Small dental practices often have no pumped supply of clean water for their treatment units. They need a pressurised water keg: an upright tank that staff fill with clean water, close, connect to the practice's compressed air and leave standing beside the unit, which then draws water under pressure.

Staff refill it about once a day, carry it full between sink and unit, and look and wipe inside. They are not technicians, so it must not be possible to open the keg while it holds pressure. One hand hold must bear the full keg. It lives indoors on wet floors, gets knocked, and must not mark the floor. Everything on the water side must suit drinking water.

The air line is already there. It has a regulator, a relief valve set at 9 bar and a hand vent, with no check valve between these and the keg. Staff must be able to shut off the water at the keg.

| Target | Limit |
|---|---|
| Yearly volume | 3,000 |
| Usable water | at least 15 l |
| Size with fittings | at most 260 mm across, 620 mm high |
| Empty mass | at most 6.5 kg |
| Pressure | 9 bar rated, 13.5 bar proof |
| Filling opening | at least 70 mm at its narrowest |
| Water flow | 2 l/min, losing at most 0.5 bar in the keg |
| Water left at the end | at most 30 ml |
| Hand force to open or close | at most 80 N |
| Life | 3,000 fills |
| Air line end | female G1/8, flat face |
| Water tube | 8 mm outside diameter |
| Works cost | at most €120 |

---

Pressure sets most of this keg, so I start there. The relief valve caps it at 9 bar and the proof test takes it to 13.5. The second load is carrying: 6.2 kg of keg and 17.7 kg of water brimful come to about 235 N. I use 240 N on one hand hold, which also covers a keg at the 6.5 kg limit. The third is the daily opening and closing.

**A body that is light enough and short enough**

A 200 mm body holding 16 l brimful needs about 520 mm of equivalent cylinder, and with domes and fittings it exceeds the 620 mm limit. I take 228 mm. The shell is 367 mm long and holds π × 1.13² × 3.67 = 14.7 l (dimensions in dm). The two heads bring the total to 17.7 l. Filled to the end of the air tube, it holds 16.6 l.

Two deep-drawn halves with one seam are the real alternative. Even at the full 260 mm width, 15 l needs about 0.17 m² of sheet per half. With 2.5 mm around the mouth and 1.5 mm below, that is 5.4 kg. The collar, foot, lid and fittings add about 2 kg, so it misses 6.5 kg. It also needs deep tools that 3,000 a year pay off slowly. A rolled 1 mm shell between two shallow heads puts thick metal only where it is needed, and the cost aim favours it too.

Stainless 304 stands the water and welds well. Hoop stress in the shell is 0.9 × 113.5 / 1 = 102 MPa, or 153 MPa at proof, against a yield of 205. A 0.7 mm shell would reach 219 MPa at proof.

The heads are 2.5 mm, with a 226 mm crown and a 30 mm knuckle. Both have the same dome and flange, so they share one weld preparation. The flange is bored at 1 in 3 down to the shell's 1 mm, so the butt welds join equal edges.

**A lid that pressure keeps shut**

A screw cap on a 70 mm round opening carries π × 35² × 0.9 = 3.5 kN at 9 bar. With half a bar left it still throws itself off with 190 N. I want the pressure to hold the lid shut, so the lid seats from inside. A round lid cannot pass its own hole, but an oval one can. The mouth is 79 by 95 mm and the lid 93 by 109 mm. Turned a quarter and tipped, the lid's 93 mm way goes through the 95 mm way. That is tight, but the lid still overlaps the mouth by 7 mm all round.

The dome is curved and the seal needs a level face, so the top head rises into an oval neck with an inward lip. The lid's rim turns up around a 4.5 mm O-ring. A 7 mm cord would need a channel about 8.4 mm wide, and the lid would then measure 99 mm and never go in.

With the clamp shut the O-ring is squeezed 0.6 mm, or 13%. About half a bar lifts the lid another 0.2 mm until its rim lands on the lip. The thrust, at most π × 44.5 × 52.5 × 0.9 = 6.6 kN, then goes through steel, and the rubber does not carry it for 3,000 fills.

The clamp only has to close the seal until pressure takes over. A bridge with a hand screw would work, but it is slower and adds pieces. I use one bent 5.5 mm spring wire, turning in two ears on the lid. Its legs push down on the dome and lift the lid with an estimated 320 N. They come to rest 6° past dead centre, so the wire's own spring holds the lever down on the lid's edge. Annealed 304 would be too soft: 160 N at about 29 mm from the ear gives 4.6 N·m, and over a section modulus of 16.3 mm³ that is 284 MPa. Hence 301 spring temper.

**Two ports and the last of the water**

A lid with the outlet tube fixed under it could not be tipped to pass the mouth, because over 400 mm of tube would hit the shell. So the ports sit in the head, 84 mm from the axis. A 2.5 mm sheet holds less than two turns of a G1/4 thread, so each port gets a turned 304 boss on a level pressed pad, welded on both sides. Both bosses are the same piece.

A straight outlet tube would end over the sloping part of the bottom head and leave more than 180 ml. I bend the 8 mm tube in one long arc to the axis, where the head has a well 5 mm deeper than the crown. The tip's centre is 4.5 mm above the well floor and its lowest edge 3 mm. About 9 ml remains if the tube draws to the last moment, and about 20 ml if it sucks air 3 mm early. Over a plain dome those would be 23 and 53 ml.

The valve, the push-in connector for 8 mm tube, the seals and the edge trims are bought; at 3,000 a year I could not make them for less. The valve's taper stud seals on tape over more than a turn, so it can be aimed with its stem inward, where the lever clears the collar. On the air side a brass adapter takes a double-ended G1/8 nipple. One turned piece would do, but a nipple with a battered hose end can be turned round or replaced alone. The inlet has no check valve, so the air line's relief valve and vent serve the keg too.

**Carrying and standing**

Collar and skirt are laser-cut 1.5 mm strips, rolled and welded, and each centres itself on a head's knuckle. These need no forming dies, which serves the cost aim. The hand slots are 98 by 26 mm, with a bought edging on the upper edge that the fingers press on. The 16 mm band above a slot carries 240 × 98 / 8 = 2.9 N·m, which is 46 MPa. With its rim at 525 mm the collar would leave the connector standing 24 mm above it and the open valve's lever 38 mm, and both could be hit in a fall. One that breaks under pressure can hurt someone, so the rim is at 565 mm and the hand slots rise with it. Those 40 mm add π × 22.55 × 4 × 0.15 × 7.9 = 336 g. Two notches drain the gutter behind the collar. A moulded EPDM ring is bonded on the skirt, and the bottom head stays 9 mm off the floor.

**Building it**

Bosses go into the top head, then their tubes, with the long one held on the axis by a jig. Both heads are welded to the shell, purged inside, and then skirt and collar are added. The weldment is passivated, proof tested and painted black on top. Foot ring, inlet fittings, valve and trims follow. The ears are threaded on the bail before they are welded to the lid, then come the bail's feet and the O-ring. Last, the lid goes in through the mouth.

**Against the brief**

- Volume: the processes suit 3,000 a year.
- Usable water: met, 16.6 l.
- Size: met, 236 mm across. Height is 565 mm, with the valve shut or open, and at most 614 mm with the bail's lever upright.
- Mass: to be weighed, 6.2 kg as drawn, which leaves about 0.3 kg for the short air hose and the new couplings.
- Pressure: met in the shell. Heads and lid are to be tested. I estimate 200 MPa at the neck's root, 170 MPa in the lid's radii and 140 MPa in the knuckles at 9 bar, which at proof makes 300, 255 and 210 against a yield of 205. Cold drawing hardens these radii, but by how much isn't shown. Their yield must be measured and the set worked out before release; if they give, they need thicker sheet or wider radii. The push-in connector is rated 10 bar, so it stays off for the proof test.
- No opening under pressure: met at the lid, since it must first move inward, and half a bar still holds it with about 370 N. Not shown for the last 0.1 bar, which holds it with only 73 N: a trial must prove that this air leaks off before the lid can be turned out, or the lid needs a vent that the bail opens. Missed at the hoses: the air hose can be unscrewed under pressure, and the water tube released while the valve is open, so staff must vent the keg first. The air hose needs a safety coupling that vents the keg before it lets go and is open both ways while joined, hung on a short hose because upright it would stand above the collar, and with its threads locked. The water tube needs a connector that shuts itself, whose loss counts in the flow test.
- Opening: met, 79 mm. The well lies about 485 mm below the mouth, so wiping it takes a long-handled brush.
- Flow: to be tested. The narrowest water bore is 5.5 mm, where 2 l/min runs at 1.4 m/s. With 0.53 m of lift I expect about 0.1 bar.
- Water left: to be tested, 9 to 20 ml expected.
- Hand force: to be tested, estimated at 70 N. The collar must be on for the test, as the shut lever's end lies about 55 mm below the rim.
- Life: to be tested, above all at the neck.
- One-hand lift: met in the band, 46 MPa against a yield of 205; the collar's weld is to be tested.
- Air line, water tube and shut-off: met by the male G1/8 nipple with its washer, the 8 mm connector and the ball valve.
- Floor marks: to be tested with the black EPDM.
- Knocks and wet floors: stainless steel and EPDM stand the wet. Knocks are to be tested on a full keg, above all on the 1 mm shell.
- Drinking water: to be tested. The valve, connector, tape and O-ring are bought to suit it, the O-ring in EPDM because a food-grade NBR ring is not rated for drinking water. The nylon washer under the connector has no such rating yet and must give way to one that has. The inlet brass is on the air side, but a tipped keg can splash it, and C360 contains lead, so adapter and nipple must become stainless steel.
- Cost: not costed. Welding, tools and bought parts, both couplings included, must be priced against the €120 before release. The rolled shell and rings, the common boss and the bought fittings serve it.

Two weak spots stay open. Once open, the bail swings freely until it lies on the head; tighter ears would have to hold it. And the keg has no relief valve of its own, so it must never be used on an air line without one. The keg doesn't say so yet: it needs a warning on the collar, or its own valve if the buyer has such lines.

The model that follows still has the plain hose joints. No keg is released until both couplings have been tried at 9 bar, the air coupling on a keg without water, which has the most air to vent, and the collar covers the new connector.

design.py (build123d, millimetres) builds the pieces and their assembly, and ends with product, the parts list, where each made piece names the folder of its shop programs. Its other words: bodies: what moves as one, the first standing still; joins: how the copies of a body hold; joints: a tree, each at 0 in the pose drawn; holds_by: the pair that keeps a setting, or hand, or load; stops: copies that meet at the end of a range; followers: pushed along until they touch; order: each copy with the way it comes from, and how far; show: about six seconds of the product at work; comes_out: pulls right out; along: threaded on before the wire is fixed; in_place: wound, tied or threaded where it sits; carries: the load of its use; yearly: how many are made in a year; spec: the ratings, loads, sizes and flows of such a product.

FILE: design.py
"""Pressurised water tank on a soda-keg body: air in at the brass nipple, water out through dip tube and ball valve."""
from math import acos, asin, atan2, cos, degrees, radians, sin, sqrt, tan

from build123d import *


# Vessel: the heads butt on the shell's ends, flush inside and out
BODY_R, SHELL_T = 114, 1
SHELL_BOTTOM, SHELL_TOP = 69, 436
SHELL_R = BODY_R - SHELL_T
HEAD_T, CROWN_R, KNUCKLE_R = 2.5, 226, 30  # at 9 bar 140 MPa in the knuckle and 200 at the neck's root
HEAD_FLANGE, WELD_LAND = 6, 1.5  # the straight flange tapers inside to a land as thin as the shell
TOP_Z, BOTTOM_Z = SHELL_TOP + HEAD_FLANGE, SHELL_BOTTOM - HEAD_FLANGE
CROWN_DROP = sqrt((CROWN_R - KNUCKLE_R) ** 2 - (BODY_R - KNUCKLE_R) ** 2)  # crown's centre under the knuckle's
WELL_D, WELL_DEEP, WELL_SLOPE, WELL_R = 36, 5, 30, 8
MOUTH_X, MOUTH_Y, MOUTH_EDGE = 79 / 2, 95 / 2, 0.5  # standard oval keg mouth, its edges rounded for seal and hand
LIP_W, LIP_Z, LIP_R, NECK_R = 12, 496.5, 4.5, 8
PAD_D, PAD_Z, PAD_H, PAD_SLOPE, PAD_R, PAD_BLEND = 25, 480, 20, 65, 5, 10  # a level seat for each boss

# Collar, skirt and their soft edges
RING_R, RING_T = 112, 1.5  # inside radius; each ring centres itself on a head's knuckle
RING_SEAT = sqrt(KNUCKLE_R**2 - (RING_R - BODY_R + KNUCKLE_R) ** 2)
COLLAR_Z, SKIRT_Z = TOP_Z + RING_SEAT, BOTTOM_Z - RING_SEAT
RIM_Z = 565  # above the connector and the open valve's lever, which a fall could break
SLOT_ANGLE, SLOT_LOW, SLOT_HIGH, SLOT_R = 50, 519, 545, 3
DRAIN_W, DRAIN_H, DRAIN_ANGLES = 8, 7, (45, 135)  # notches down to the gutter's floor
TRIM_W, TRIM_H, TRIM_CROWN = 9, 14, 4
TRIM_SEAM, TRIM_GAP = 122, 0.6  # where the trim's ends meet, and the angle between them
RIBS, RIB_ANGLE, RIB_H = 200, 1.1, 0.4  # its steel carrier shows through
EDGING_ANGLE, EDGING_GRIP, EDGING_CROWN = 47, 6, 3  # wraps each slot's upper edge, so the fingers press it on
FOOT_W, FOOT_H, FOOT_SOLE, FOOT_R = 10.5, 22, 4, 3
FOOT_GROOVE, FOOT_LEAD = RING_T + 0.4, 1  # room for the glue, and a lead-in
RING_MID = RING_R + RING_T / 2
COLLAR_H = RIM_Z - TRIM_CROWN - COLLAR_Z

# Lid: its rim is curled up round the O-ring and lands on the lip, so the tank's thrust goes metal to metal
LID_T, LID_CROWN_R = 2, 226  # at 9 bar 105 MPa in the middle of the slight crown and 170 in the radii
LID_PLAY = 0.4
LID_X, LID_Y = MOUTH_X - LID_PLAY, MOUTH_Y - LID_PLAY
LID_Z, LID_R = 509, 5
CORD, SQUEEZE = 4.5, 0.6  # O-ring 84 x 4.5, stretched 3 % round the lid and squeezed so far by the bail
CHANNEL_W, CHANNEL_H, CHANNEL_R = 5.4, 3.7, 2  # on the lip it squeezes the O-ring 18 % and is 85 % full; its narrow way passes the mouth's long way
CHANNEL_Z = LIP_Z - HEAD_T - CORD + SQUEEZE
LID_RISE = CORD - SQUEEZE - CHANNEL_H  # half a bar lifts the rim onto the lip
EAR_X, EAR_BASE, EAR_R, EAR_HOLE = 28, 20, 9, 6  # narrow enough to clear the lip when the lid is tipped out
EAR_T = LID_T

# Bail: the legs lean past dead centre, so the spring of wire and O-ring presses the lever onto the lid's edge
WIRE, BEND_R = 5.5, 11
BAIL_Z = 529
JOURNAL_X = 55  # the feet straddle the neck, which centres the bail as it shuts
PRELOAD_X, PRELOAD = 38, 7  # free, each journal is bent down here by so many degrees; shut, it lifts the lid with 320 N
LEG_SPLAY, PAST_CENTRE = 7, 6
LEVER_DROOP, LEVER_ARM, LOOP_RISE, LOOP_ARM = 26.8, 55, 8, 31
BAIL_FREE, BAIL_SWING = 100, 206  # 100 frees the lid; the end is folded right back onto the head
CAP_D, CAP_L, CAP_TIP = 7.5, 14, 3
CAP_BORE = WIRE - 0.1
LID_DROP = BAIL_Z - WIRE / 2 - LIP_Z  # the open lid hangs by the journals on the lip

# Ports: pipe threads G1/4 and G1/8 to ISO 228; the bosses are Rp1/4 to ISO 7, which takes R1/4 and G1/4 studs
G14, G14_PITCH, G14_DRILL = 13.157, 1.337, 11.5
G18, G18_PITCH, G18_DRILL = 9.728, 0.907, 8.8
PORT_R, PORT_ANGLE = 84, 30  # each side of the mouth's long axis
BOSS_Z, BOSS_D, BOSS_COLLAR, BOSS_SHANK, BOSS_CHAMFER = 499, 18, 8, 17, 0.4
BOSS_SEAT = BOSS_Z - PAD_Z  # its shoulder stands on the pad
PILOT_D, PILOT_L, PILOT_PLAY = 14, 5, 0.2  # through the head, welded on both sides
BOSS_THREAD, RELIEF_D, RELIEF_W = 11, 13.6, 2.5
TUBE_D, TUBE_WALL = 8, 0.8
TUBE_BORE = TUBE_D - 2 * TUBE_WALL
SPIGOT_D, SPIGOT_L, SOCKET_D, SOCKET_L = 10, 4, TUBE_D + 0.1, 1.5  # the socket sets the tube, and its weld melts it right through
BOSS_L = BOSS_SEAT + PILOT_L + SPIGOT_L
PORT_SEAL, NIPPLE_SEAL, SEAL_T = (12.2, 17), (8.8, 14), 1.5
STUD_L, STUD_RELIEF, STUD_UNDERCUT = 10, 2.1, 0.9  # male ends; their relief and chamfer reach under the thread's root
GAS_TUBE_L, DIP_STRAIGHT, DIP_GAP = 25, 20, 4.5
TUBE_Z = BOSS_Z - BOSS_L + SOCKET_L
WELL_Z = BOTTOM_Z + CROWN_DROP - CROWN_R - WELL_DEEP
DIP_FALL = TUBE_Z - DIP_STRAIGHT - (WELL_Z + HEAD_T + DIP_GAP)
DIP_R = (DIP_FALL**2 + PORT_R**2) / (2 * PORT_R)  # one arc from the port to the well
DIP_ANGLE = degrees(asin(DIP_FALL / DIP_R))

# Air inlet, an open passage, so that the air line's relief valve and vent serve the tank too
ADAPTER_AF, ADAPTER_H, AIR_BORE = 16, 11, 6
ADAPTER_THREAD, ADAPTER_DRILLED, LEAD_IN_D, LEAD_IN_H = 9, 10.5, 10, 1.2  # the lead-in clears the nipple's last turn
NIPPLE_AF, NIPPLE_H, NIPPLE_END, NIPPLE_BORE = 14, 4, 8, 5.2
ADAPTER_Z = BOSS_Z + SEAL_T
NIPPLE_Z = ADAPTER_Z + ADAPTER_H + SEAL_T

# Ball valve and push-in connector for 8 mm tube, both bought
TAPER_L, STAND_OFF, TAPE_D = 11, 2.5, 15.5  # the valve's R1/4 stud seals on tape over more than a turn, so it can be aimed; its taper is drawn straight
VALVE_AF, VALVE_L, VALVE_SOCKET, VALVE_BORE = 16, 25, 7.5, 5.5
BALL_D, BALL_UP, STEM_D, STEM_FLATS, STEM_L, GLAND_D, GLAND_L = 10, 11, 5, 3.5, 18.5, 10, 12.5
LEVER_T, LEVER_W, LEVER_L, EYE_D, CRANK, CRANK_FROM, CRANK_TO, CRANK_R = 1.5, 8, 49, 11, 7, 11, 21, 6
STOP_W, STOP_R, STOP_H = 3, 7.5, 2
GRIP_FROM, GRIP_WALL = 8, 1
NUT_AF, NUT_H = 8, 3.5
LEVER_Z = GLAND_L + 0.2
NUT_Z = LEVER_Z + LEVER_T
PUSH_AF, PUSH_HEX, PUSH_D, PUSH_H, PUSH_STUD, PUSH_TUBE = 16, 8, 13.8, 18.5, 7, 8
SLEEVE_D, SLEEVE_T, SLEEVE_TRAVEL = 13.4, 1.5, 1
PUSH_INSERT, SLEEVE_ROOM = 16, 6
VALVE_Z = BOSS_Z + STAND_OFF + BALL_UP
PUSH_Z = BOSS_Z + STAND_OFF + VALVE_L + SEAL_T

UP, DOWN = (Align.CENTER, Align.CENTER, Align.MIN), (Align.CENTER, Align.CENTER, Align.MAX)


def dished(inset):
    """A dished end as a solid, inset from its outer face; z = 0 where the knuckle leaves the flange."""
    r, knuckle, crown = BODY_R - inset, KNUCKLE_R - inset, CROWN_R - inset
    angle = degrees(asin((BODY_R - KNUCKLE_R) / (CROWN_R - KNUCKLE_R)))
    with BuildPart() as end:
        with BuildSketch(Plane.XZ):
            with BuildLine():
                CenterArc((r - knuckle, 0), knuckle, 0, 90 - angle)
                CenterArc((0, -CROWN_DROP), crown, 90 - angle, angle)
                Polyline((0, crown - CROWN_DROP), (0, -HEAD_FLANGE), (r, -HEAD_FLANGE), (r, 0))
            make_face()
        revolve(axis=Axis.Z)
    return end.part


def boss_pad(inset):
    r = PAD_D / 2 - inset * tan(radians(PAD_SLOPE / 2))
    with BuildPart() as pad:
        Cone(r + PAD_H / tan(radians(PAD_SLOPE)), r, PAD_H, align=DOWN)
        fillet(pad.faces().sort_by(Axis.Z)[-1].edges(), PAD_R - inset)
    return pad.part


def top_form(inset):
    """The top head's dome with its raised oval neck and the bosses' pads."""
    with BuildPart() as form:
        add(dished(inset))
        with BuildSketch():
            Ellipse(MOUTH_X + LIP_W - inset, MOUTH_Y + LIP_W - inset)
        extrude(amount=LIP_Z - TOP_Z - inset)
        fillet(form.edges(Select.NEW), NECK_R + inset)
        fillet(form.faces().sort_by(Axis.Z)[-1].edges(), LIP_R - inset)
        with Locations(*[port(side, PAD_Z - TOP_Z - inset) for side in (-1, 1)]):
            add(boss_pad(inset))
        fillet(form.edges(Select.NEW), PAD_BLEND + inset)
    return form.part


def bottom_form(inset):
    """The bottom head's dome with its well, upside down."""
    floor, slope = BOTTOM_Z - WELL_Z - inset, radians(WELL_SLOPE)
    r = WELL_D / 2 - inset * tan(slope / 2)
    with BuildPart() as form:
        add(dished(inset))
        with Locations((0, 0, floor)):
            Cone(r + 2 * WELL_DEEP / tan(slope), r, 2 * WELL_DEEP, align=DOWN)
        fillet(form.edges(Select.NEW), WELL_R + inset)
        fillet(form.faces().sort_by(Axis.Z)[-1].edges(), WELL_R - inset)
    return form.part


def port(side, z=0):
    """Place of the outlet (1) or the inlet (-1); its x points away from the tank's axis."""
    return Rot(Z=90 - side * PORT_ANGLE) * Pos(PORT_R, 0, z)


def weld_taper():
    """What is bored from a head's flange."""
    with BuildPart() as taper:
        with BuildSketch(Plane.XZ):
            Polygon((0, 0), (0, -HEAD_FLANGE), (SHELL_R, -HEAD_FLANGE), (SHELL_R, WELD_LAND - HEAD_FLANGE), (BODY_R - HEAD_T, 0), align=None)
        revolve(axis=Axis.Z)
    return taper.part


def make_top_head():
    with BuildPart() as head:
        add(top_form(0))
        add([top_form(HEAD_T), weld_taper()], mode=Mode.SUBTRACT)
        with BuildSketch():
            Ellipse(MOUTH_X, MOUTH_Y)
        extrude(amount=RIM_Z - TOP_Z, mode=Mode.SUBTRACT)
        fillet(head.edges(Select.NEW), MOUTH_EDGE)
        with Locations(port(1), port(-1)):
            Cylinder((PILOT_D + PILOT_PLAY) / 2, PAD_Z - TOP_Z, align=UP, mode=Mode.SUBTRACT)
    return head.part


def make_bottom_head():
    with BuildPart() as head:
        add(bottom_form(0))
        add([bottom_form(HEAD_T), weld_taper()], mode=Mode.SUBTRACT)
    return head.part


def make_shell():
    with BuildPart() as shell:
        with BuildSketch():
            Circle(BODY_R)
            Circle(SHELL_R, mode=Mode.SUBTRACT)
        extrude(amount=SHELL_TOP - SHELL_BOTTOM)
    return shell.part


def make_collar():
    with BuildPart() as slot:
        with BuildSketch(Plane.XZ.rotated((0, 0, -SLOT_ANGLE / 2))):
            with Locations((RING_R - 1, SLOT_LOW - COLLAR_Z)):
                Rectangle(RING_T + 2, SLOT_HIGH - SLOT_LOW, align=Align.MIN)
        revolve(axis=Axis.Z, revolution_arc=SLOT_ANGLE)
        fillet(slot.edges().sort_by(SortBy.LENGTH)[:4], SLOT_R)
    with BuildPart() as collar:
        with BuildSketch():
            Circle(RING_R + RING_T)
            Circle(RING_R, mode=Mode.SUBTRACT)
        extrude(amount=COLLAR_H)
        with PolarLocations(0, 2):
            add(slot.part, mode=Mode.SUBTRACT)
        with BuildSketch(*[Plane.YZ.rotated((0, 0, angle)) for angle in DRAIN_ANGLES]):
            SlotOverall(2 * DRAIN_H, DRAIN_W, rotation=90)
        extrude(amount=BODY_R, mode=Mode.SUBTRACT)
    return collar.part


def make_skirt():
    with BuildPart() as skirt:
        with BuildSketch():
            Circle(RING_R + RING_T)
            Circle(RING_R, mode=Mode.SUBTRACT)
        extrude(amount=SKIRT_Z - FOOT_SOLE)
    return skirt.part


def make_rim_trim():
    """Self-gripping edge trim, cut from the roll and bent round the collar."""
    pitch, crown = (360 - TRIM_GAP) / RIBS, TRIM_W / 2
    with BuildPart() as rib:
        for radius, angle in ((crown - RIB_H, pitch), (crown, RIB_ANGLE)):
            with BuildSketch(Plane.XZ.rotated((0, 0, -angle / 2))):
                with Locations((RING_MID, TRIM_H - crown)):
                    Circle(radius)
                    Rectangle(TRIM_W, TRIM_H - crown, align=(Align.CENTER, Align.MAX))
                with Locations((RING_MID, 0)):
                    Rectangle(RING_T, TRIM_H - TRIM_CROWN, align=(Align.CENTER, Align.MIN), mode=Mode.SUBTRACT)
            revolve(axis=Axis.Z, revolution_arc=angle)
    first, *others = [Rot(Z=(TRIM_GAP + pitch) / 2 + k * pitch) * rib.part for k in range(RIBS)]
    return first.fuse(*others, glue=True)


def make_slot_edging():
    """A smaller edge trim; z = 0 on the slot's upper edge."""
    with BuildPart() as edging:
        with BuildSketch(Plane.XZ.rotated((0, 0, -EDGING_ANGLE / 2))) as section:
            with Locations((RING_MID, -EDGING_CROWN)):
                Rectangle(2 * EDGING_CROWN + RING_T, EDGING_CROWN + EDGING_GRIP, align=(Align.CENTER, Align.MIN))
            fillet(section.vertices().group_by(Axis.Y)[0], EDGING_CROWN)
            with Locations((RING_MID, 0)):
                Rectangle(RING_T, EDGING_GRIP, align=(Align.CENTER, Align.MIN), mode=Mode.SUBTRACT)
        revolve(axis=Axis.Z, revolution_arc=EDGING_ANGLE)
    return edging.part


def foot_groove():
    with BuildPart() as groove:
        with BuildSketch(Plane.XZ):
            with Locations((RING_MID, FOOT_SOLE)):
                Rectangle(FOOT_GROOVE, FOOT_H - FOOT_SOLE, align=(Align.CENTER, Align.MIN))
            with Locations((RING_MID, FOOT_H)):
                Trapezoid(FOOT_GROOVE + 2 * FOOT_LEAD, FOOT_LEAD, 45, rotation=180, align=(Align.CENTER, Align.MIN))
        revolve(axis=Axis.Z)
    return groove.part


def make_foot_ring():
    with BuildPart() as ring:
        with BuildSketch(Plane.XZ) as section:
            with Locations((RING_MID, 0)):
                Rectangle(FOOT_W, FOOT_H, align=(Align.CENTER, Align.MIN))
            fillet(section.vertices().group_by(Axis.Y)[0], FOOT_R)
            fillet(section.vertices().group_by(Axis.Y)[-1], FOOT_R / 2)
        revolve(axis=Axis.Z)
        add(foot_groove(), mode=Mode.SUBTRACT)
    return ring.part


def lid_form(inset, reach=CHANNEL_W + 5 * LID_T):
    """All that lies under the lid's outer (0) or inner face, up to the rim's top; z = 0 on the channel's floor."""
    height = LID_Z - CHANNEL_Z
    with BuildPart() as form:
        with BuildSketch(Plane.XY.offset(-inset)):
            Ellipse(LID_X - inset, LID_Y - inset)
        extrude(amount=height + LID_T)
        with Locations((0, 0, height - LID_CROWN_R)):
            Sphere(LID_CROWN_R - inset, rotation=(90, 0, 0), mode=Mode.INTERSECT)
        fillet(form.faces().sort_by(Axis.Z)[-1].edges(), LID_R - inset)
        with BuildSketch(Plane.XY.offset(-inset)):
            Ellipse(LID_X + reach, LID_Y + reach)
        extrude(amount=inset - 3 * LID_T)
        with BuildSketch(Plane.XY.offset(-inset)):
            Ellipse(LID_X + reach, LID_Y + reach)
            Ellipse(LID_X + CHANNEL_W + inset, LID_Y + CHANNEL_W + inset, mode=Mode.SUBTRACT)
        extrude(amount=CHANNEL_H + inset)
        fillet(form.faces().filter_by(Plane.XY).sort_by(Axis.Z)[1].edges(), CHANNEL_R + inset)
    return form.part


def make_lid():
    with BuildPart() as lid:
        add(lid_form(0))
        add(lid_form(LID_T), mode=Mode.SUBTRACT)
    return lid.part


def make_lid_seal():
    with BuildPart() as ring:
        path = Edge.make_ellipse(LID_X + CORD / 2, LID_Y + CORD / 2)
        with BuildSketch(Plane(path @ 0, z_dir=path % 0)):
            Circle(CORD / 2)
        sweep(path=path)
    return ring.part


def make_ear():
    """Its base follows the lid's crown."""
    crown = sqrt(LID_CROWN_R**2 - EAR_X**2)
    drop = BAIL_Z - LID_Z + LID_CROWN_R - sqrt(crown**2 - (EAR_BASE / 2) ** 2)
    with BuildPart() as ear:
        with BuildSketch():
            with BuildLine():
                base = RadiusArc((-EAR_BASE / 2, -drop), (EAR_BASE / 2, -drop), crown)
                lean = degrees(atan2(-drop, EAR_BASE / 2) + acos(EAR_R / (base @ 1).length))
                top = CenterArc((0, 0), EAR_R, lean, 180 - 2 * lean)
                Line(base @ 1, top @ 0)
                Line(top @ 1, base @ 0)
            make_face()
            Circle(EAR_HOLE / 2, mode=Mode.SUBTRACT)
        extrude(amount=EAR_T)
    return ear.part


def leg(side):
    """Top of a leg of the bail, its direction, and the length at which the foot's round tip meets the dome."""
    top = Vector(side * JOURNAL_X, 0, 0)
    way = Vector(side * tan(radians(LEG_SPLAY)), sin(radians(PAST_CENTRE)), -cos(radians(PAST_CENTRE))).normalized()
    out = top + Vector(0, 0, BAIL_Z - TOP_Z + CROWN_DROP)
    centre = -out.dot(way) - sqrt(out.dot(way) ** 2 - out.length**2 + (CROWN_R + CAP_D / 2) ** 2)
    return top, way, centre + CAP_D / 2 - CAP_TIP


def bail_corners():
    """Corners of the wire's centre line, from foot to foot; the journals lie on the x axis."""
    top, way, length = leg(1)
    root = Vector(BEND_R, 0, 0)
    knee = root + Vector(0, -LEVER_ARM, 0).rotate(Axis.X, LEVER_DROOP)
    loop = knee + Vector(0, -LOOP_ARM, 0).rotate(Axis.X, -LOOP_RISE)
    half = [top + way * length, top, root, knee, loop]
    return half + [Vector(-p.X, p.Y, p.Z) for p in reversed(half)]


def make_bail():
    corners = bail_corners()
    with BuildPart() as bail:
        with BuildLine():
            at = corners[0]
            for a, b, c in zip(corners, corners[1:], corners[2:]):
                into, out = (b - a).normalized(), (c - b).normalized()
                back = BEND_R * tan(radians(into.get_angle(out)) / 2)
                if (b - into * back - at).length > 0.01:
                    Line(at, b - into * back)
                at = TangentArc(b - into * back, b + out * back, tangent=into) @ 1
            Line(at, corners[-1])
        with BuildSketch(Plane(corners[0], z_dir=corners[1] - corners[0])):
            Circle(WIRE / 2)
        sweep()
    return bail.part


def make_bail_foot():
    with BuildPart() as cap:
        with Locations((0, 0, CAP_TIP - CAP_D / 2)):
            Sphere(CAP_D / 2, arc_size1=0, align=UP)
            Cylinder(CAP_D / 2, CAP_L - CAP_D / 2, align=DOWN)
        Cylinder(CAP_BORE / 2, CAP_L - CAP_TIP, align=DOWN, mode=Mode.SUBTRACT)
    return cap.part


def make_boss():
    with BuildPart() as boss:
        Cylinder(BOSS_D / 2, BOSS_COLLAR, align=DOWN)
        chamfer(boss.edges().filter_by(GeomType.CIRCLE).sort_by(Axis.Z)[-1], BOSS_CHAMFER)
        Cylinder(BOSS_SHANK / 2, BOSS_SEAT, align=DOWN)
        Cylinder(PILOT_D / 2, BOSS_SEAT + PILOT_L, align=DOWN)
        Cylinder(SPIGOT_D / 2, BOSS_L, align=DOWN)
        Cylinder(TUBE_BORE / 2, BOSS_L, align=DOWN, mode=Mode.SUBTRACT)
        Cylinder(G14 / 2, BOSS_THREAD, align=DOWN, mode=Mode.SUBTRACT)
        with Locations((0, 0, -BOSS_THREAD)):
            Cylinder(RELIEF_D / 2, RELIEF_W, align=DOWN, mode=Mode.SUBTRACT)
        with Locations((0, 0, -BOSS_L)):
            Cylinder(SOCKET_D / 2, SOCKET_L, align=UP, mode=Mode.SUBTRACT)
    return boss.part


def make_gas_tube(length=GAS_TUBE_L):
    with BuildPart() as tube:
        Cylinder(TUBE_D / 2, length, align=DOWN)
        Cylinder(TUBE_BORE / 2, length, align=DOWN, mode=Mode.SUBTRACT)
    return tube.part


def make_dip_tube():
    with BuildPart() as tube:
        add(make_gas_tube(DIP_STRAIGHT))
        revolve(tube.faces().sort_by(Axis.Z)[0], Axis((-DIP_R, 0, -DIP_STRAIGHT), (0, 1, 0)), DIP_ANGLE)
    return tube.part


def make_tape():
    """The turns of tape that stay in sight between boss and valve."""
    with BuildPart() as tape:
        Cylinder(TAPE_D / 2, STAND_OFF, align=UP)
        fillet(tape.edges().filter_by(GeomType.CIRCLE), STAND_OFF / 3)
        Cylinder(G14 / 2, STAND_OFF, align=UP, mode=Mode.SUBTRACT)
    return tape.part


def make_washer(bore, outer):
    with BuildPart() as washer:
        Cylinder(outer / 2, SEAL_T)
        Cylinder(bore / 2, SEAL_T, mode=Mode.SUBTRACT)
    return washer.part


def hexagon_chamfer(flats):
    """Where the 30 degree chamfer of a hexagon runs out past its corners: radius and depth."""
    corner = flats / sqrt(3) + 0.1
    return corner, (corner - flats / 2 + 0.1) * tan(radians(30))

def hexagon(flats, height):
    corner, drop = hexagon_chamfer(flats)
    with BuildPart() as nut:
        with BuildSketch():
            RegularPolygon(flats / 2, 6, major_radius=False)
        extrude(amount=height)
        with BuildSketch(Plane.XZ):
            Polygon((0, 0), (flats / 2 - 0.1, 0), (corner, drop), (corner, height - drop), (flats / 2 - 0.1, height), (0, height), align=None)
        revolve(axis=Axis.Z, mode=Mode.INTERSECT)
    return nut.part


def stud(d, length):
    """A male thread under a shoulder at z = 0, with its relief and chamfer."""
    with BuildPart() as end:
        with Locations((0, 0, -STUD_RELIEF)):
            Cylinder(d / 2, length - STUD_RELIEF, align=DOWN)
        chamfer(end.faces().sort_by(Axis.Z)[0].edges(), STUD_UNDERCUT)
        Cylinder(d / 2 - STUD_UNDERCUT, STUD_RELIEF, align=DOWN)
    return end.part

def make_adapter():
    with BuildPart() as adapter:
        add(hexagon(ADAPTER_AF, ADAPTER_H))
        add(stud(G14, STUD_L))
        with Locations((0, 0, ADAPTER_H)):
            Cylinder(AIR_BORE / 2, ADAPTER_H + STUD_L, align=DOWN, mode=Mode.SUBTRACT)
            Cylinder(G18_DRILL / 2, ADAPTER_DRILLED, align=DOWN, mode=Mode.SUBTRACT)
            Cylinder(G18 / 2, ADAPTER_THREAD, align=DOWN, mode=Mode.SUBTRACT)
            Cylinder(LEAD_IN_D / 2, LEAD_IN_H, align=DOWN, mode=Mode.SUBTRACT)
    return adapter.part


def make_nipple():
    with BuildPart() as nipple:
        add(hexagon(NIPPLE_AF, NIPPLE_H))
        with Locations(Pos(), Pos(Z=NIPPLE_H) * Rot(X=180)):
            add(stud(G18, NIPPLE_END))
        Cylinder(NIPPLE_BORE / 2, 2 * (NIPPLE_H + NIPPLE_END), mode=Mode.SUBTRACT)
    return nipple.part


def make_valve_body():
    """The pipe lies along x, the ball's centre at the origin, the stem along z."""
    with BuildPart() as body:
        with Locations(Pos(X=-BALL_UP) * Rot(0, 90, 30)):
            Cylinder(G14 / 2, TAPER_L, align=DOWN)
            chamfer(body.faces().sort_by(Axis.X)[0].edges(), STUD_UNDERCUT)
            add(hexagon(VALVE_AF, VALVE_L))
            with Locations((0, 0, VALVE_L)):
                Cylinder(G14 / 2, VALVE_SOCKET, align=DOWN, mode=Mode.SUBTRACT)
        Cylinder(GLAND_D / 2, GLAND_L, align=UP)
        with BuildSketch(Plane.XY.offset(GLAND_L - STOP_H)):  # stops for the lever's tab
            with Locations((STOP_W / 2, STOP_W / 2), (-STOP_W / 2 - STOP_R, -STOP_W / 2 - STOP_R)):
                Rectangle(STOP_R, STOP_R, align=Align.MIN)
            Circle(STOP_R, mode=Mode.INTERSECT)
        extrude(amount=STOP_H)
        Cylinder(STEM_D / 2 + 0.05, GLAND_L, align=UP, mode=Mode.SUBTRACT)
        Sphere(BALL_D / 2 + 0.05, rotation=(0, 90, 0), mode=Mode.SUBTRACT)
        Cylinder(VALVE_BORE / 2, 2 * VALVE_L, rotation=(0, 90, 0), mode=Mode.SUBTRACT)
    return body.part


def make_valve_ball():
    """Ball and stem, shut."""
    with BuildPart() as ball:
        Sphere(BALL_D / 2, rotation=(90, 0, 0))
        Cylinder(STEM_D / 2, STEM_L, align=UP)
        chamfer(ball.faces().sort_by(Axis.Z)[-1].edges(), 0.4)
        Cylinder(VALVE_BORE / 2, BALL_D, rotation=(90, 0, 0), mode=Mode.SUBTRACT)
        with Locations(*[(side * STEM_FLATS, 0, LEVER_Z) for side in (-1, 1)]):
            Box(STEM_FLATS, STEM_D, LEVER_T, align=UP, mode=Mode.SUBTRACT)
    return ball.part


def cranked(cover, start):
    """The valve lever's cranked strip, along -y, with a cover of that thickness."""
    z = LEVER_Z + LEVER_T / 2
    with BuildPart() as strip:
        with BuildLine(Plane.YZ):
            FilletPolyline((-start, z), (-CRANK_FROM, z), (-CRANK_TO, z + CRANK), (-LEVER_L - cover, z + CRANK), radius=CRANK_R)
        with BuildSketch(Plane.XZ.offset(start)):
            with Locations((0, z)):
                RectangleRounded(LEVER_W + 2 * cover, LEVER_T + 2 * cover, 0.3 + 1.2 * cover)
        sweep()
        if cover:
            fillet(strip.faces().sort_by(Axis.Y)[0].edges(), 1.2 * cover)
    return strip.part


def make_valve_lever():
    with BuildPart() as lever:
        add(cranked(0, STEM_D / 2))
        with BuildSketch(Plane.XY.offset(LEVER_Z)):
            Circle(EYE_D / 2)
            Rectangle(STOP_W, STOP_R, align=(Align.CENTER, Align.MIN))
        extrude(amount=LEVER_T)
        with Locations((0, (GLAND_D / 2 + 0.3 + STOP_R) / 2, LEVER_Z)):
            Box(STOP_W, STOP_R - GLAND_D / 2 - 0.3, STOP_H, align=DOWN)  # the tab
        add(make_valve_ball(), mode=Mode.SUBTRACT)
    return lever.part


def make_valve_grip():
    with BuildPart() as grip:
        add(cranked(GRIP_WALL, GRIP_FROM))
        add(cranked(0, STEM_D / 2), mode=Mode.SUBTRACT)
    return grip.part


def make_valve_nut():
    with BuildPart() as nut:
        with Locations((0, 0, NUT_Z)):
            add(hexagon(NUT_AF, NUT_H))
            Cylinder(STEM_D / 2, NUT_H, align=UP, mode=Mode.SUBTRACT)
    return nut.part


def make_connector():
    with BuildPart() as body:
        Cylinder(PUSH_D / 2, PUSH_H, align=UP)
        chamfer(body.faces().sort_by(Axis.Z)[-1].edges(), 0.6)
        add(hexagon(PUSH_AF, PUSH_HEX))
        add(stud(G14, PUSH_STUD))
        Cylinder(AIR_BORE / 2, 2 * PUSH_H, mode=Mode.SUBTRACT)
        with Locations((0, 0, PUSH_H)):
            Cylinder(PUSH_TUBE / 2 + 0.1, PUSH_INSERT, align=DOWN, mode=Mode.SUBTRACT)  # the tube stops here
            Cylinder(PUSH_TUBE / 2 + 1, SLEEVE_ROOM, align=DOWN, mode=Mode.SUBTRACT)
    return body.part


def make_sleeve():
    with BuildPart() as sleeve:
        with Locations((0, 0, PUSH_H + SLEEVE_TRAVEL)):
            Cylinder(SLEEVE_D / 2, SLEEVE_T, align=UP)
            fillet(sleeve.faces().sort_by(Axis.Z)[-1].edges(), 0.6)
            Cylinder(PUSH_TUBE / 2 + 0.95, SLEEVE_ROOM - 0.5, align=DOWN)
            Cylinder(PUSH_TUBE / 2 + 0.1, PUSH_H, mode=Mode.SUBTRACT)
    return sleeve.part


def foot_place(side):
    top, way, length = leg(side)
    return Pos(Z=BAIL_Z) * Plane(top + way * length, z_dir=way).location


VALVE = port(1, VALVE_Z) * Rot(Y=-90)  # its stem points at the tank's axis

if __name__ == "__main__":
    boss, ear, foot, edging = make_boss(), make_ear(), make_bail_foot(), make_slot_edging()
    wide_seal, small_seal = make_washer(*PORT_SEAL), make_washer(*NIPPLE_SEAL)
    assembly = Compound(children=[
        Pos(Z=SHELL_BOTTOM) * make_shell(),  # Shell-1
        Pos(Z=TOP_Z) * make_top_head(),  # Top head-1
        Pos(Z=BOTTOM_Z) * Rot(X=180) * make_bottom_head(),  # Bottom head-1
        Pos(Z=COLLAR_Z) * make_collar(),  # Collar-1
        Pos(Z=FOOT_SOLE) * make_skirt(),  # Skirt-1
        Pos(Z=RIM_Z - TRIM_H) * Rot(Z=TRIM_SEAM) * make_rim_trim(),  # Rim trim-1
        *[Pos(Z=SLOT_HIGH) * Rot(Z=turn) * edging for turn in (0, 180)],  # Slot edging
        make_foot_ring(),  # Foot ring-1
        *[port(side, BOSS_Z) * boss for side in (-1, 1)],  # Boss
        Pos(Z=CHANNEL_Z) * make_lid(),  # Lid-1
        Pos(Z=CHANNEL_Z + (CORD - SQUEEZE) / 2) * make_lid_seal(),  # Lid O-ring-1
        *[Rot(Z=turn) * Plane.YZ.offset(EAR_X).location * Pos(Y=BAIL_Z) * ear for turn in (0, 180)],  # Ear
        Pos(Z=BAIL_Z) * make_bail(),  # Bail-1
        *[foot_place(side) * foot for side in (1, -1)],  # Bail foot
        port(-1, TUBE_Z) * make_gas_tube(),  # Gas tube-1
        port(1, TUBE_Z) * make_dip_tube(),  # Dip tube-1
        port(1, BOSS_Z) * make_tape(),  # Thread tape-1
        *[port(side, z - SEAL_T / 2) * wide_seal for side, z in ((-1, ADAPTER_Z), (1, PUSH_Z))],  # Port seal
        *[port(-1, z) * small_seal for z in (NIPPLE_Z - SEAL_T / 2, NIPPLE_Z + NIPPLE_H + SEAL_T / 2)],  # Nipple seal
        port(-1, ADAPTER_Z) * make_adapter(),  # Inlet adapter-1
        port(-1, NIPPLE_Z) * make_nipple(),  # Inlet nipple-1
        VALVE * make_valve_body(),  # Valve body-1
        VALVE * make_valve_ball(),  # Valve ball-1
        VALVE * make_valve_lever(),  # Valve lever-1
        VALVE * make_valve_grip(),  # Valve grip-1
        VALVE * make_valve_nut(),  # Valve nut-1
        port(1, PUSH_Z) * make_connector(),  # Connector body-1
        port(1, PUSH_Z) * make_sleeve(),  # Connector sleeve-1
    ])


def made(folder, finish="stainless steel", material="stainless steel 304", **more):
    return {"folder": folder, "material": material, "finish": finish, **more}


def bought(name, material, finish, grams, **more):
    return {"bought": name, "material": material, "finish": finish, "grams": grams, **more}


def thread(male, d, pitch, start, end, axis=(0, 0, 1)):
    return {"male": male, "d": d, "pitch": pitch, "from": Vector(axis) * start, "to": Vector(axis) * end}


BALL_VALVE = "mini ball valve, taper stud R1/4 x 11 to female G1/4, steel lever, PTFE seats, 16 bar, for drinking water"
CONNECTOR = "push-in connector G1/4, 8 mm tube, hexagon 16, 10 bar, for drinking water"
ABOVE, BELOW = [0, 0, 1], [0, 0, -1]
OUTWARD = port(1).x_axis.direction

product = {
    "name": "Pressurised water keg",
    "yearly": 3000,
    "pieces": {
        "Shell": made("shell"),
        "Top head": made("top_head", "black paint", inside="stainless steel"),  # its rim below the collar stays bare
        "Bottom head": made("bottom_head"),
        "Collar": made("collar", "black paint"),
        "Skirt": made("skirt"),
        "Rim trim": bought("self-gripping edge trim 9 x 14 with steel carrier, for sheet of 1 to 2, cut to 707", "PVC", "black plastic", 95),
        "Slot edging": bought("self-gripping edge trim 7.5 x 9 with steel carrier, for sheet of 1 to 2, cut to 92", "PVC", "black plastic", 8),
        "Foot ring": made("foot_ring", "black rubber", "rubber EPDM"),
        "Boss": made("boss", "black paint", threads=[thread(False, G14, G14_PITCH, 0, -BOSS_THREAD)]),
        "Lid": made("lid"),
        "Ear": made("ear"),
        "Bail": made("bail", material="stainless spring steel 301"),
        "Bail foot": bought("keg lid foot, push-on nylon cap for 5.5 mm wire", "PA6", "black plastic", 0.4),
        "Gas tube": made("gas_tube"),
        "Dip tube": made("dip_tube"),
        "Inlet adapter": made("inlet_adapter", "brass", "brass C360", threads=[
            thread(True, G14, G14_PITCH, -STUD_RELIEF, -STUD_L), thread(False, G18, G18_PITCH, ADAPTER_H - LEAD_IN_H, ADAPTER_H - ADAPTER_THREAD)]),
        "Inlet nipple": made("inlet_nipple", "brass", "brass C360", threads=[
            thread(True, G18, G18_PITCH, -STUD_RELIEF, -NIPPLE_END), thread(True, G18, G18_PITCH, NIPPLE_H + STUD_RELIEF, NIPPLE_H + NIPPLE_END)]),
        "Lid O-ring": bought("O-ring 84 x 4.5, EPDM 60 Shore A, for drinking water", "rubber EPDM", "black rubber", 6),
        "Thread tape": bought("PTFE thread tape 12 x 0.1, for drinking water", "PTFE", "white plastic", 0.2),
        "Port seal": bought("captive nylon sealing washer for G1/4, 12.2 x 17 x 1.5", "PA6", "white plastic", 0.2),
        "Nipple seal": bought("captive nylon sealing washer for G1/8, 8.8 x 14 x 1.5", "PA6", "white plastic", 0.2),
        "Valve body": bought(BALL_VALVE, "brass", "nickel", 36, threads=[
            {**thread(True, G14, G14_PITCH, -BALL_UP, -BALL_UP - TAPER_L, (1, 0, 0)), "taper": "1:16"},
            thread(False, G14, G14_PITCH, VALVE_L - BALL_UP, VALVE_L - BALL_UP - VALVE_SOCKET, (1, 0, 0))]),
        "Valve ball": bought(BALL_VALVE, "brass", "brass", 5, threads=[thread(True, STEM_D, 0.8, NUT_Z, STEM_L)]),
        "Valve lever": bought(BALL_VALVE, "stainless steel", "stainless steel", 6),
        "Valve grip": bought(BALL_VALVE, "PVC", "#1450dc plastic", 1.5),
        "Valve nut": bought(BALL_VALVE, "stainless steel", "stainless steel", 1, threads=[thread(False, STEM_D, 0.8, NUT_Z, NUT_Z + NUT_H)]),
        "Connector body": bought(CONNECTOR, "brass", "nickel", 20, threads=[thread(True, G14, G14_PITCH, -STUD_RELIEF, -PUSH_STUD)]),
        "Connector sleeve": bought(CONNECTOR, "pom", "#10a8f0 plastic", 0.4),
    },
    "bodies": {
        "tank": ["Shell-1"],
        "lid": ["Lid-1", "Ear-1", "Ear-2", "Lid O-ring-1"],
        "bail": ["Bail-1", "Bail foot-1", "Bail foot-2"],
        "valve": ["Valve ball-1", "Valve lever-1", "Valve grip-1", "Valve nut-1"],
        "sleeve": ["Connector sleeve-1"],
    },
    "joins": [  # all welds are TIG, those of the heads butt welds right through, purged inside; their beads are left off
        *[[f"Boss-{n}", "Top head-1", "weld"] for n in (1, 2)],
        ["Gas tube-1", "Boss-1", "weld"], ["Dip tube-1", "Boss-2", "weld"],
        ["Top head-1", "Shell-1", "weld"], ["Bottom head-1", "Shell-1", "weld"],
        ["Collar-1", "Top head-1", "weld"], ["Skirt-1", "Bottom head-1", "weld"],
        *[[trim, "Collar-1", "press"] for trim in ("Rim trim-1", "Slot edging-1", "Slot edging-2")],  # pushed on; the gripping lips are left out
        ["Foot ring-1", "Skirt-1", "glue"],
        *[[f"Ear-{n}", "Lid-1", "weld"] for n in (1, 2)],
        *[[f"Bail foot-{n}", "Bail-1", "press"] for n in (1, 2)],
        ["Lid O-ring-1", "Lid-1", "press"],  # it grips by its stretch
        # Each washer is wound over its thread into the relief
        ["Port seal-1", "Inlet adapter-1", "snap"], ["Port seal-2", "Connector body-1", "snap"],
        *[[f"Nipple seal-{n}", "Inlet nipple-1", "snap"] for n in (1, 2)],
    ],
    "joints": [
        # The mouth guides the lid only near its seat; dropped, it hangs free and comes out by turning and tipping
        {"name": "lid", "type": "slide", "on": "tank", "moves": "lid", "at": [0, 0, LID_Z], "axis": ABOVE, "range": [-LID_DROP, LID_RISE], "comes_out": True},
        # Shut, the bail holds itself past dead centre and takes 70 N to lift; only when open does it swing free
        {"name": "bail", "type": "hinge", "on": "lid", "moves": "bail", "at": [0, 0, BAIL_Z], "axis": [-1, 0, 0], "range": [0, BAIL_SWING], "holds_by": "hand"},
        {"name": "valve", "type": "hinge", "on": "tank", "moves": "valve", "at": VALVE.position, "axis": -OUTWARD, "range": [0, 90],
         "holds_by": ["Valve ball-1", "Valve body-1"]},
        {"name": "release", "type": "slide", "on": "tank", "moves": "sleeve", "at": port(1, PUSH_Z).position, "axis": BELOW, "range": [0, SLEEVE_TRAVEL]},
    ],
    "followers": [{"joint": "lid", "between": ["Bail foot-1", "Top head-1"], "toward": -1}],
    "stops": [
        {"joint": "lid", "at": LID_RISE, "between": ["Lid-1", "Top head-1"]},
        {"joint": "bail", "at": 0, "between": ["Bail-1", "Lid-1"]},
        {"joint": "bail", "at": BAIL_SWING, "between": ["Bail-1", "Top head-1"]},
        *[{"joint": "valve", "at": end, "between": ["Valve lever-1", "Valve body-1"]} for end in (0, 90)],
    ],
    "order": [
        {"put": ["Shell-1"]},
        {"put": ["Bottom head-1"], "from": BELOW, "travel": 40},  # in the welding lathe, where a ring clamp rounds and aligns the two edges
        {"group": "head", "steps": [
            {"put": ["Top head-1"]},
            {"put": ["Boss-1", "Boss-2"], "from": ABOVE, "travel": 40},
            {"put": ["Gas tube-1", "Dip tube-1"], "from": BELOW, "travel": 50}]},  # a jig holds the dip tube's tip on the head's axis
        {"put": ["@head"], "from": ABOVE, "travel": SHELL_TOP},
        {"put": ["Skirt-1"], "from": BELOW, "travel": 60},
        {"put": ["Collar-1"], "from": ABOVE, "travel": 60},
        {"put": ["Foot ring-1"], "from": BELOW, "travel": 30},  # after passivating, the proof test at 13.5 bar and painting
        {"group": "adapter", "steps": [{"put": ["Inlet adapter-1"]}, {"put": ["Port seal-1"], "from": BELOW, "travel": 15}]},
        {"put": ["@adapter"], "from": ABOVE, "travel": 50},
        {"group": "nipple", "steps": [
            {"put": ["Inlet nipple-1"]},
            {"put": ["Nipple seal-1"], "from": BELOW, "travel": 15},
            {"put": ["Nipple seal-2"], "from": ABOVE, "travel": 15}]},
        {"put": ["@nipple"], "from": ABOVE, "travel": 30},
        {"group": "valve", "steps": [
            {"put": ["Valve body-1", "Valve ball-1", "Valve lever-1", "Valve grip-1", "Valve nut-1"]},
            {"group": "connector", "steps": [{"put": ["Connector body-1", "Connector sleeve-1"]}, {"put": ["Port seal-2"], "from": BELOW, "travel": 15}]},
            {"put": ["@connector"], "from": ABOVE, "travel": 30},
            {"put": ["Thread tape-1"], "in_place": "wound"}]},
        {"put": ["@valve"], "from": ABOVE, "travel": 50},  # screwed in tight with its lever open, then on until its stem faces inward
        *[{"put": [f"Slot edging-{n}"], "path": [[0, 0, -EDGING_GRIP - 1], [side * 25, 0, 0]]} for n, side in ((1, 1), (2, -1))],
        {"put": ["Rim trim-1"], "from": ABOVE, "travel": 30},
        {"group": "closure", "steps": [
            {"put": ["Bail-1"]},
            {"put": ["Ear-1", "Ear-2"], "along": "Bail-1"},
            {"put": ["Lid-1"], "from": BELOW, "travel": 50},
            {"put": ["Bail foot-1"], "from": leg(1)[1], "travel": 20},
            {"put": ["Bail foot-2"], "from": leg(-1)[1], "travel": 20},
            {"put": ["Lid O-ring-1"], "from": BELOW, "travel": 20}]},
        # Not straight down: bail raised 140 degrees, the lid goes in a quarter turned and tipped 60 degrees, is levelled, turned back and clamped
        {"put": ["@closure"], "from": ABOVE, "travel": 80},
    ],
    "carries": [{"on": ["Bottom head-1"], "newtons": 175}],  # brimful, 17.7 litres; in use 16.6, up to the gas tube
    "spec": {
        "size": [236, 236, 565],
        "grams": 6200,
        "mates": [["Inlet nipple-1", "G1/8"]],
        "loads": [*[{"in": copy, "bar": 9} for copy in ("Shell-1", "Top head-1", "Bottom head-1", "Lid-1")],
                  {"on": "Collar-1", "newtons": 240, "way": ABOVE, "at": [RING_MID, 0, SLOT_HIGH]}],  # lifted full by one hand slot
        "flows": [{"of": "water", "bar": 9, "in": port(-1, NIPPLE_Z + NIPPLE_H + NIPPLE_END - 2).position, "out": port(1, PUSH_Z + PUSH_H - 8).position,
                   "open": {"valve": 90}, "shut": {"valve": 0}, "bore": 5}],
    },
    "show": [
        {"move": {"bail": BAIL_FREE}, "seconds": 1.5},
        {"move": {"bail": 0}, "seconds": 1.5},
        {"move": {"valve": 90}, "seconds": 1.5},
        {"move": {"valve": 0}, "seconds": 1.5},
    ],
}
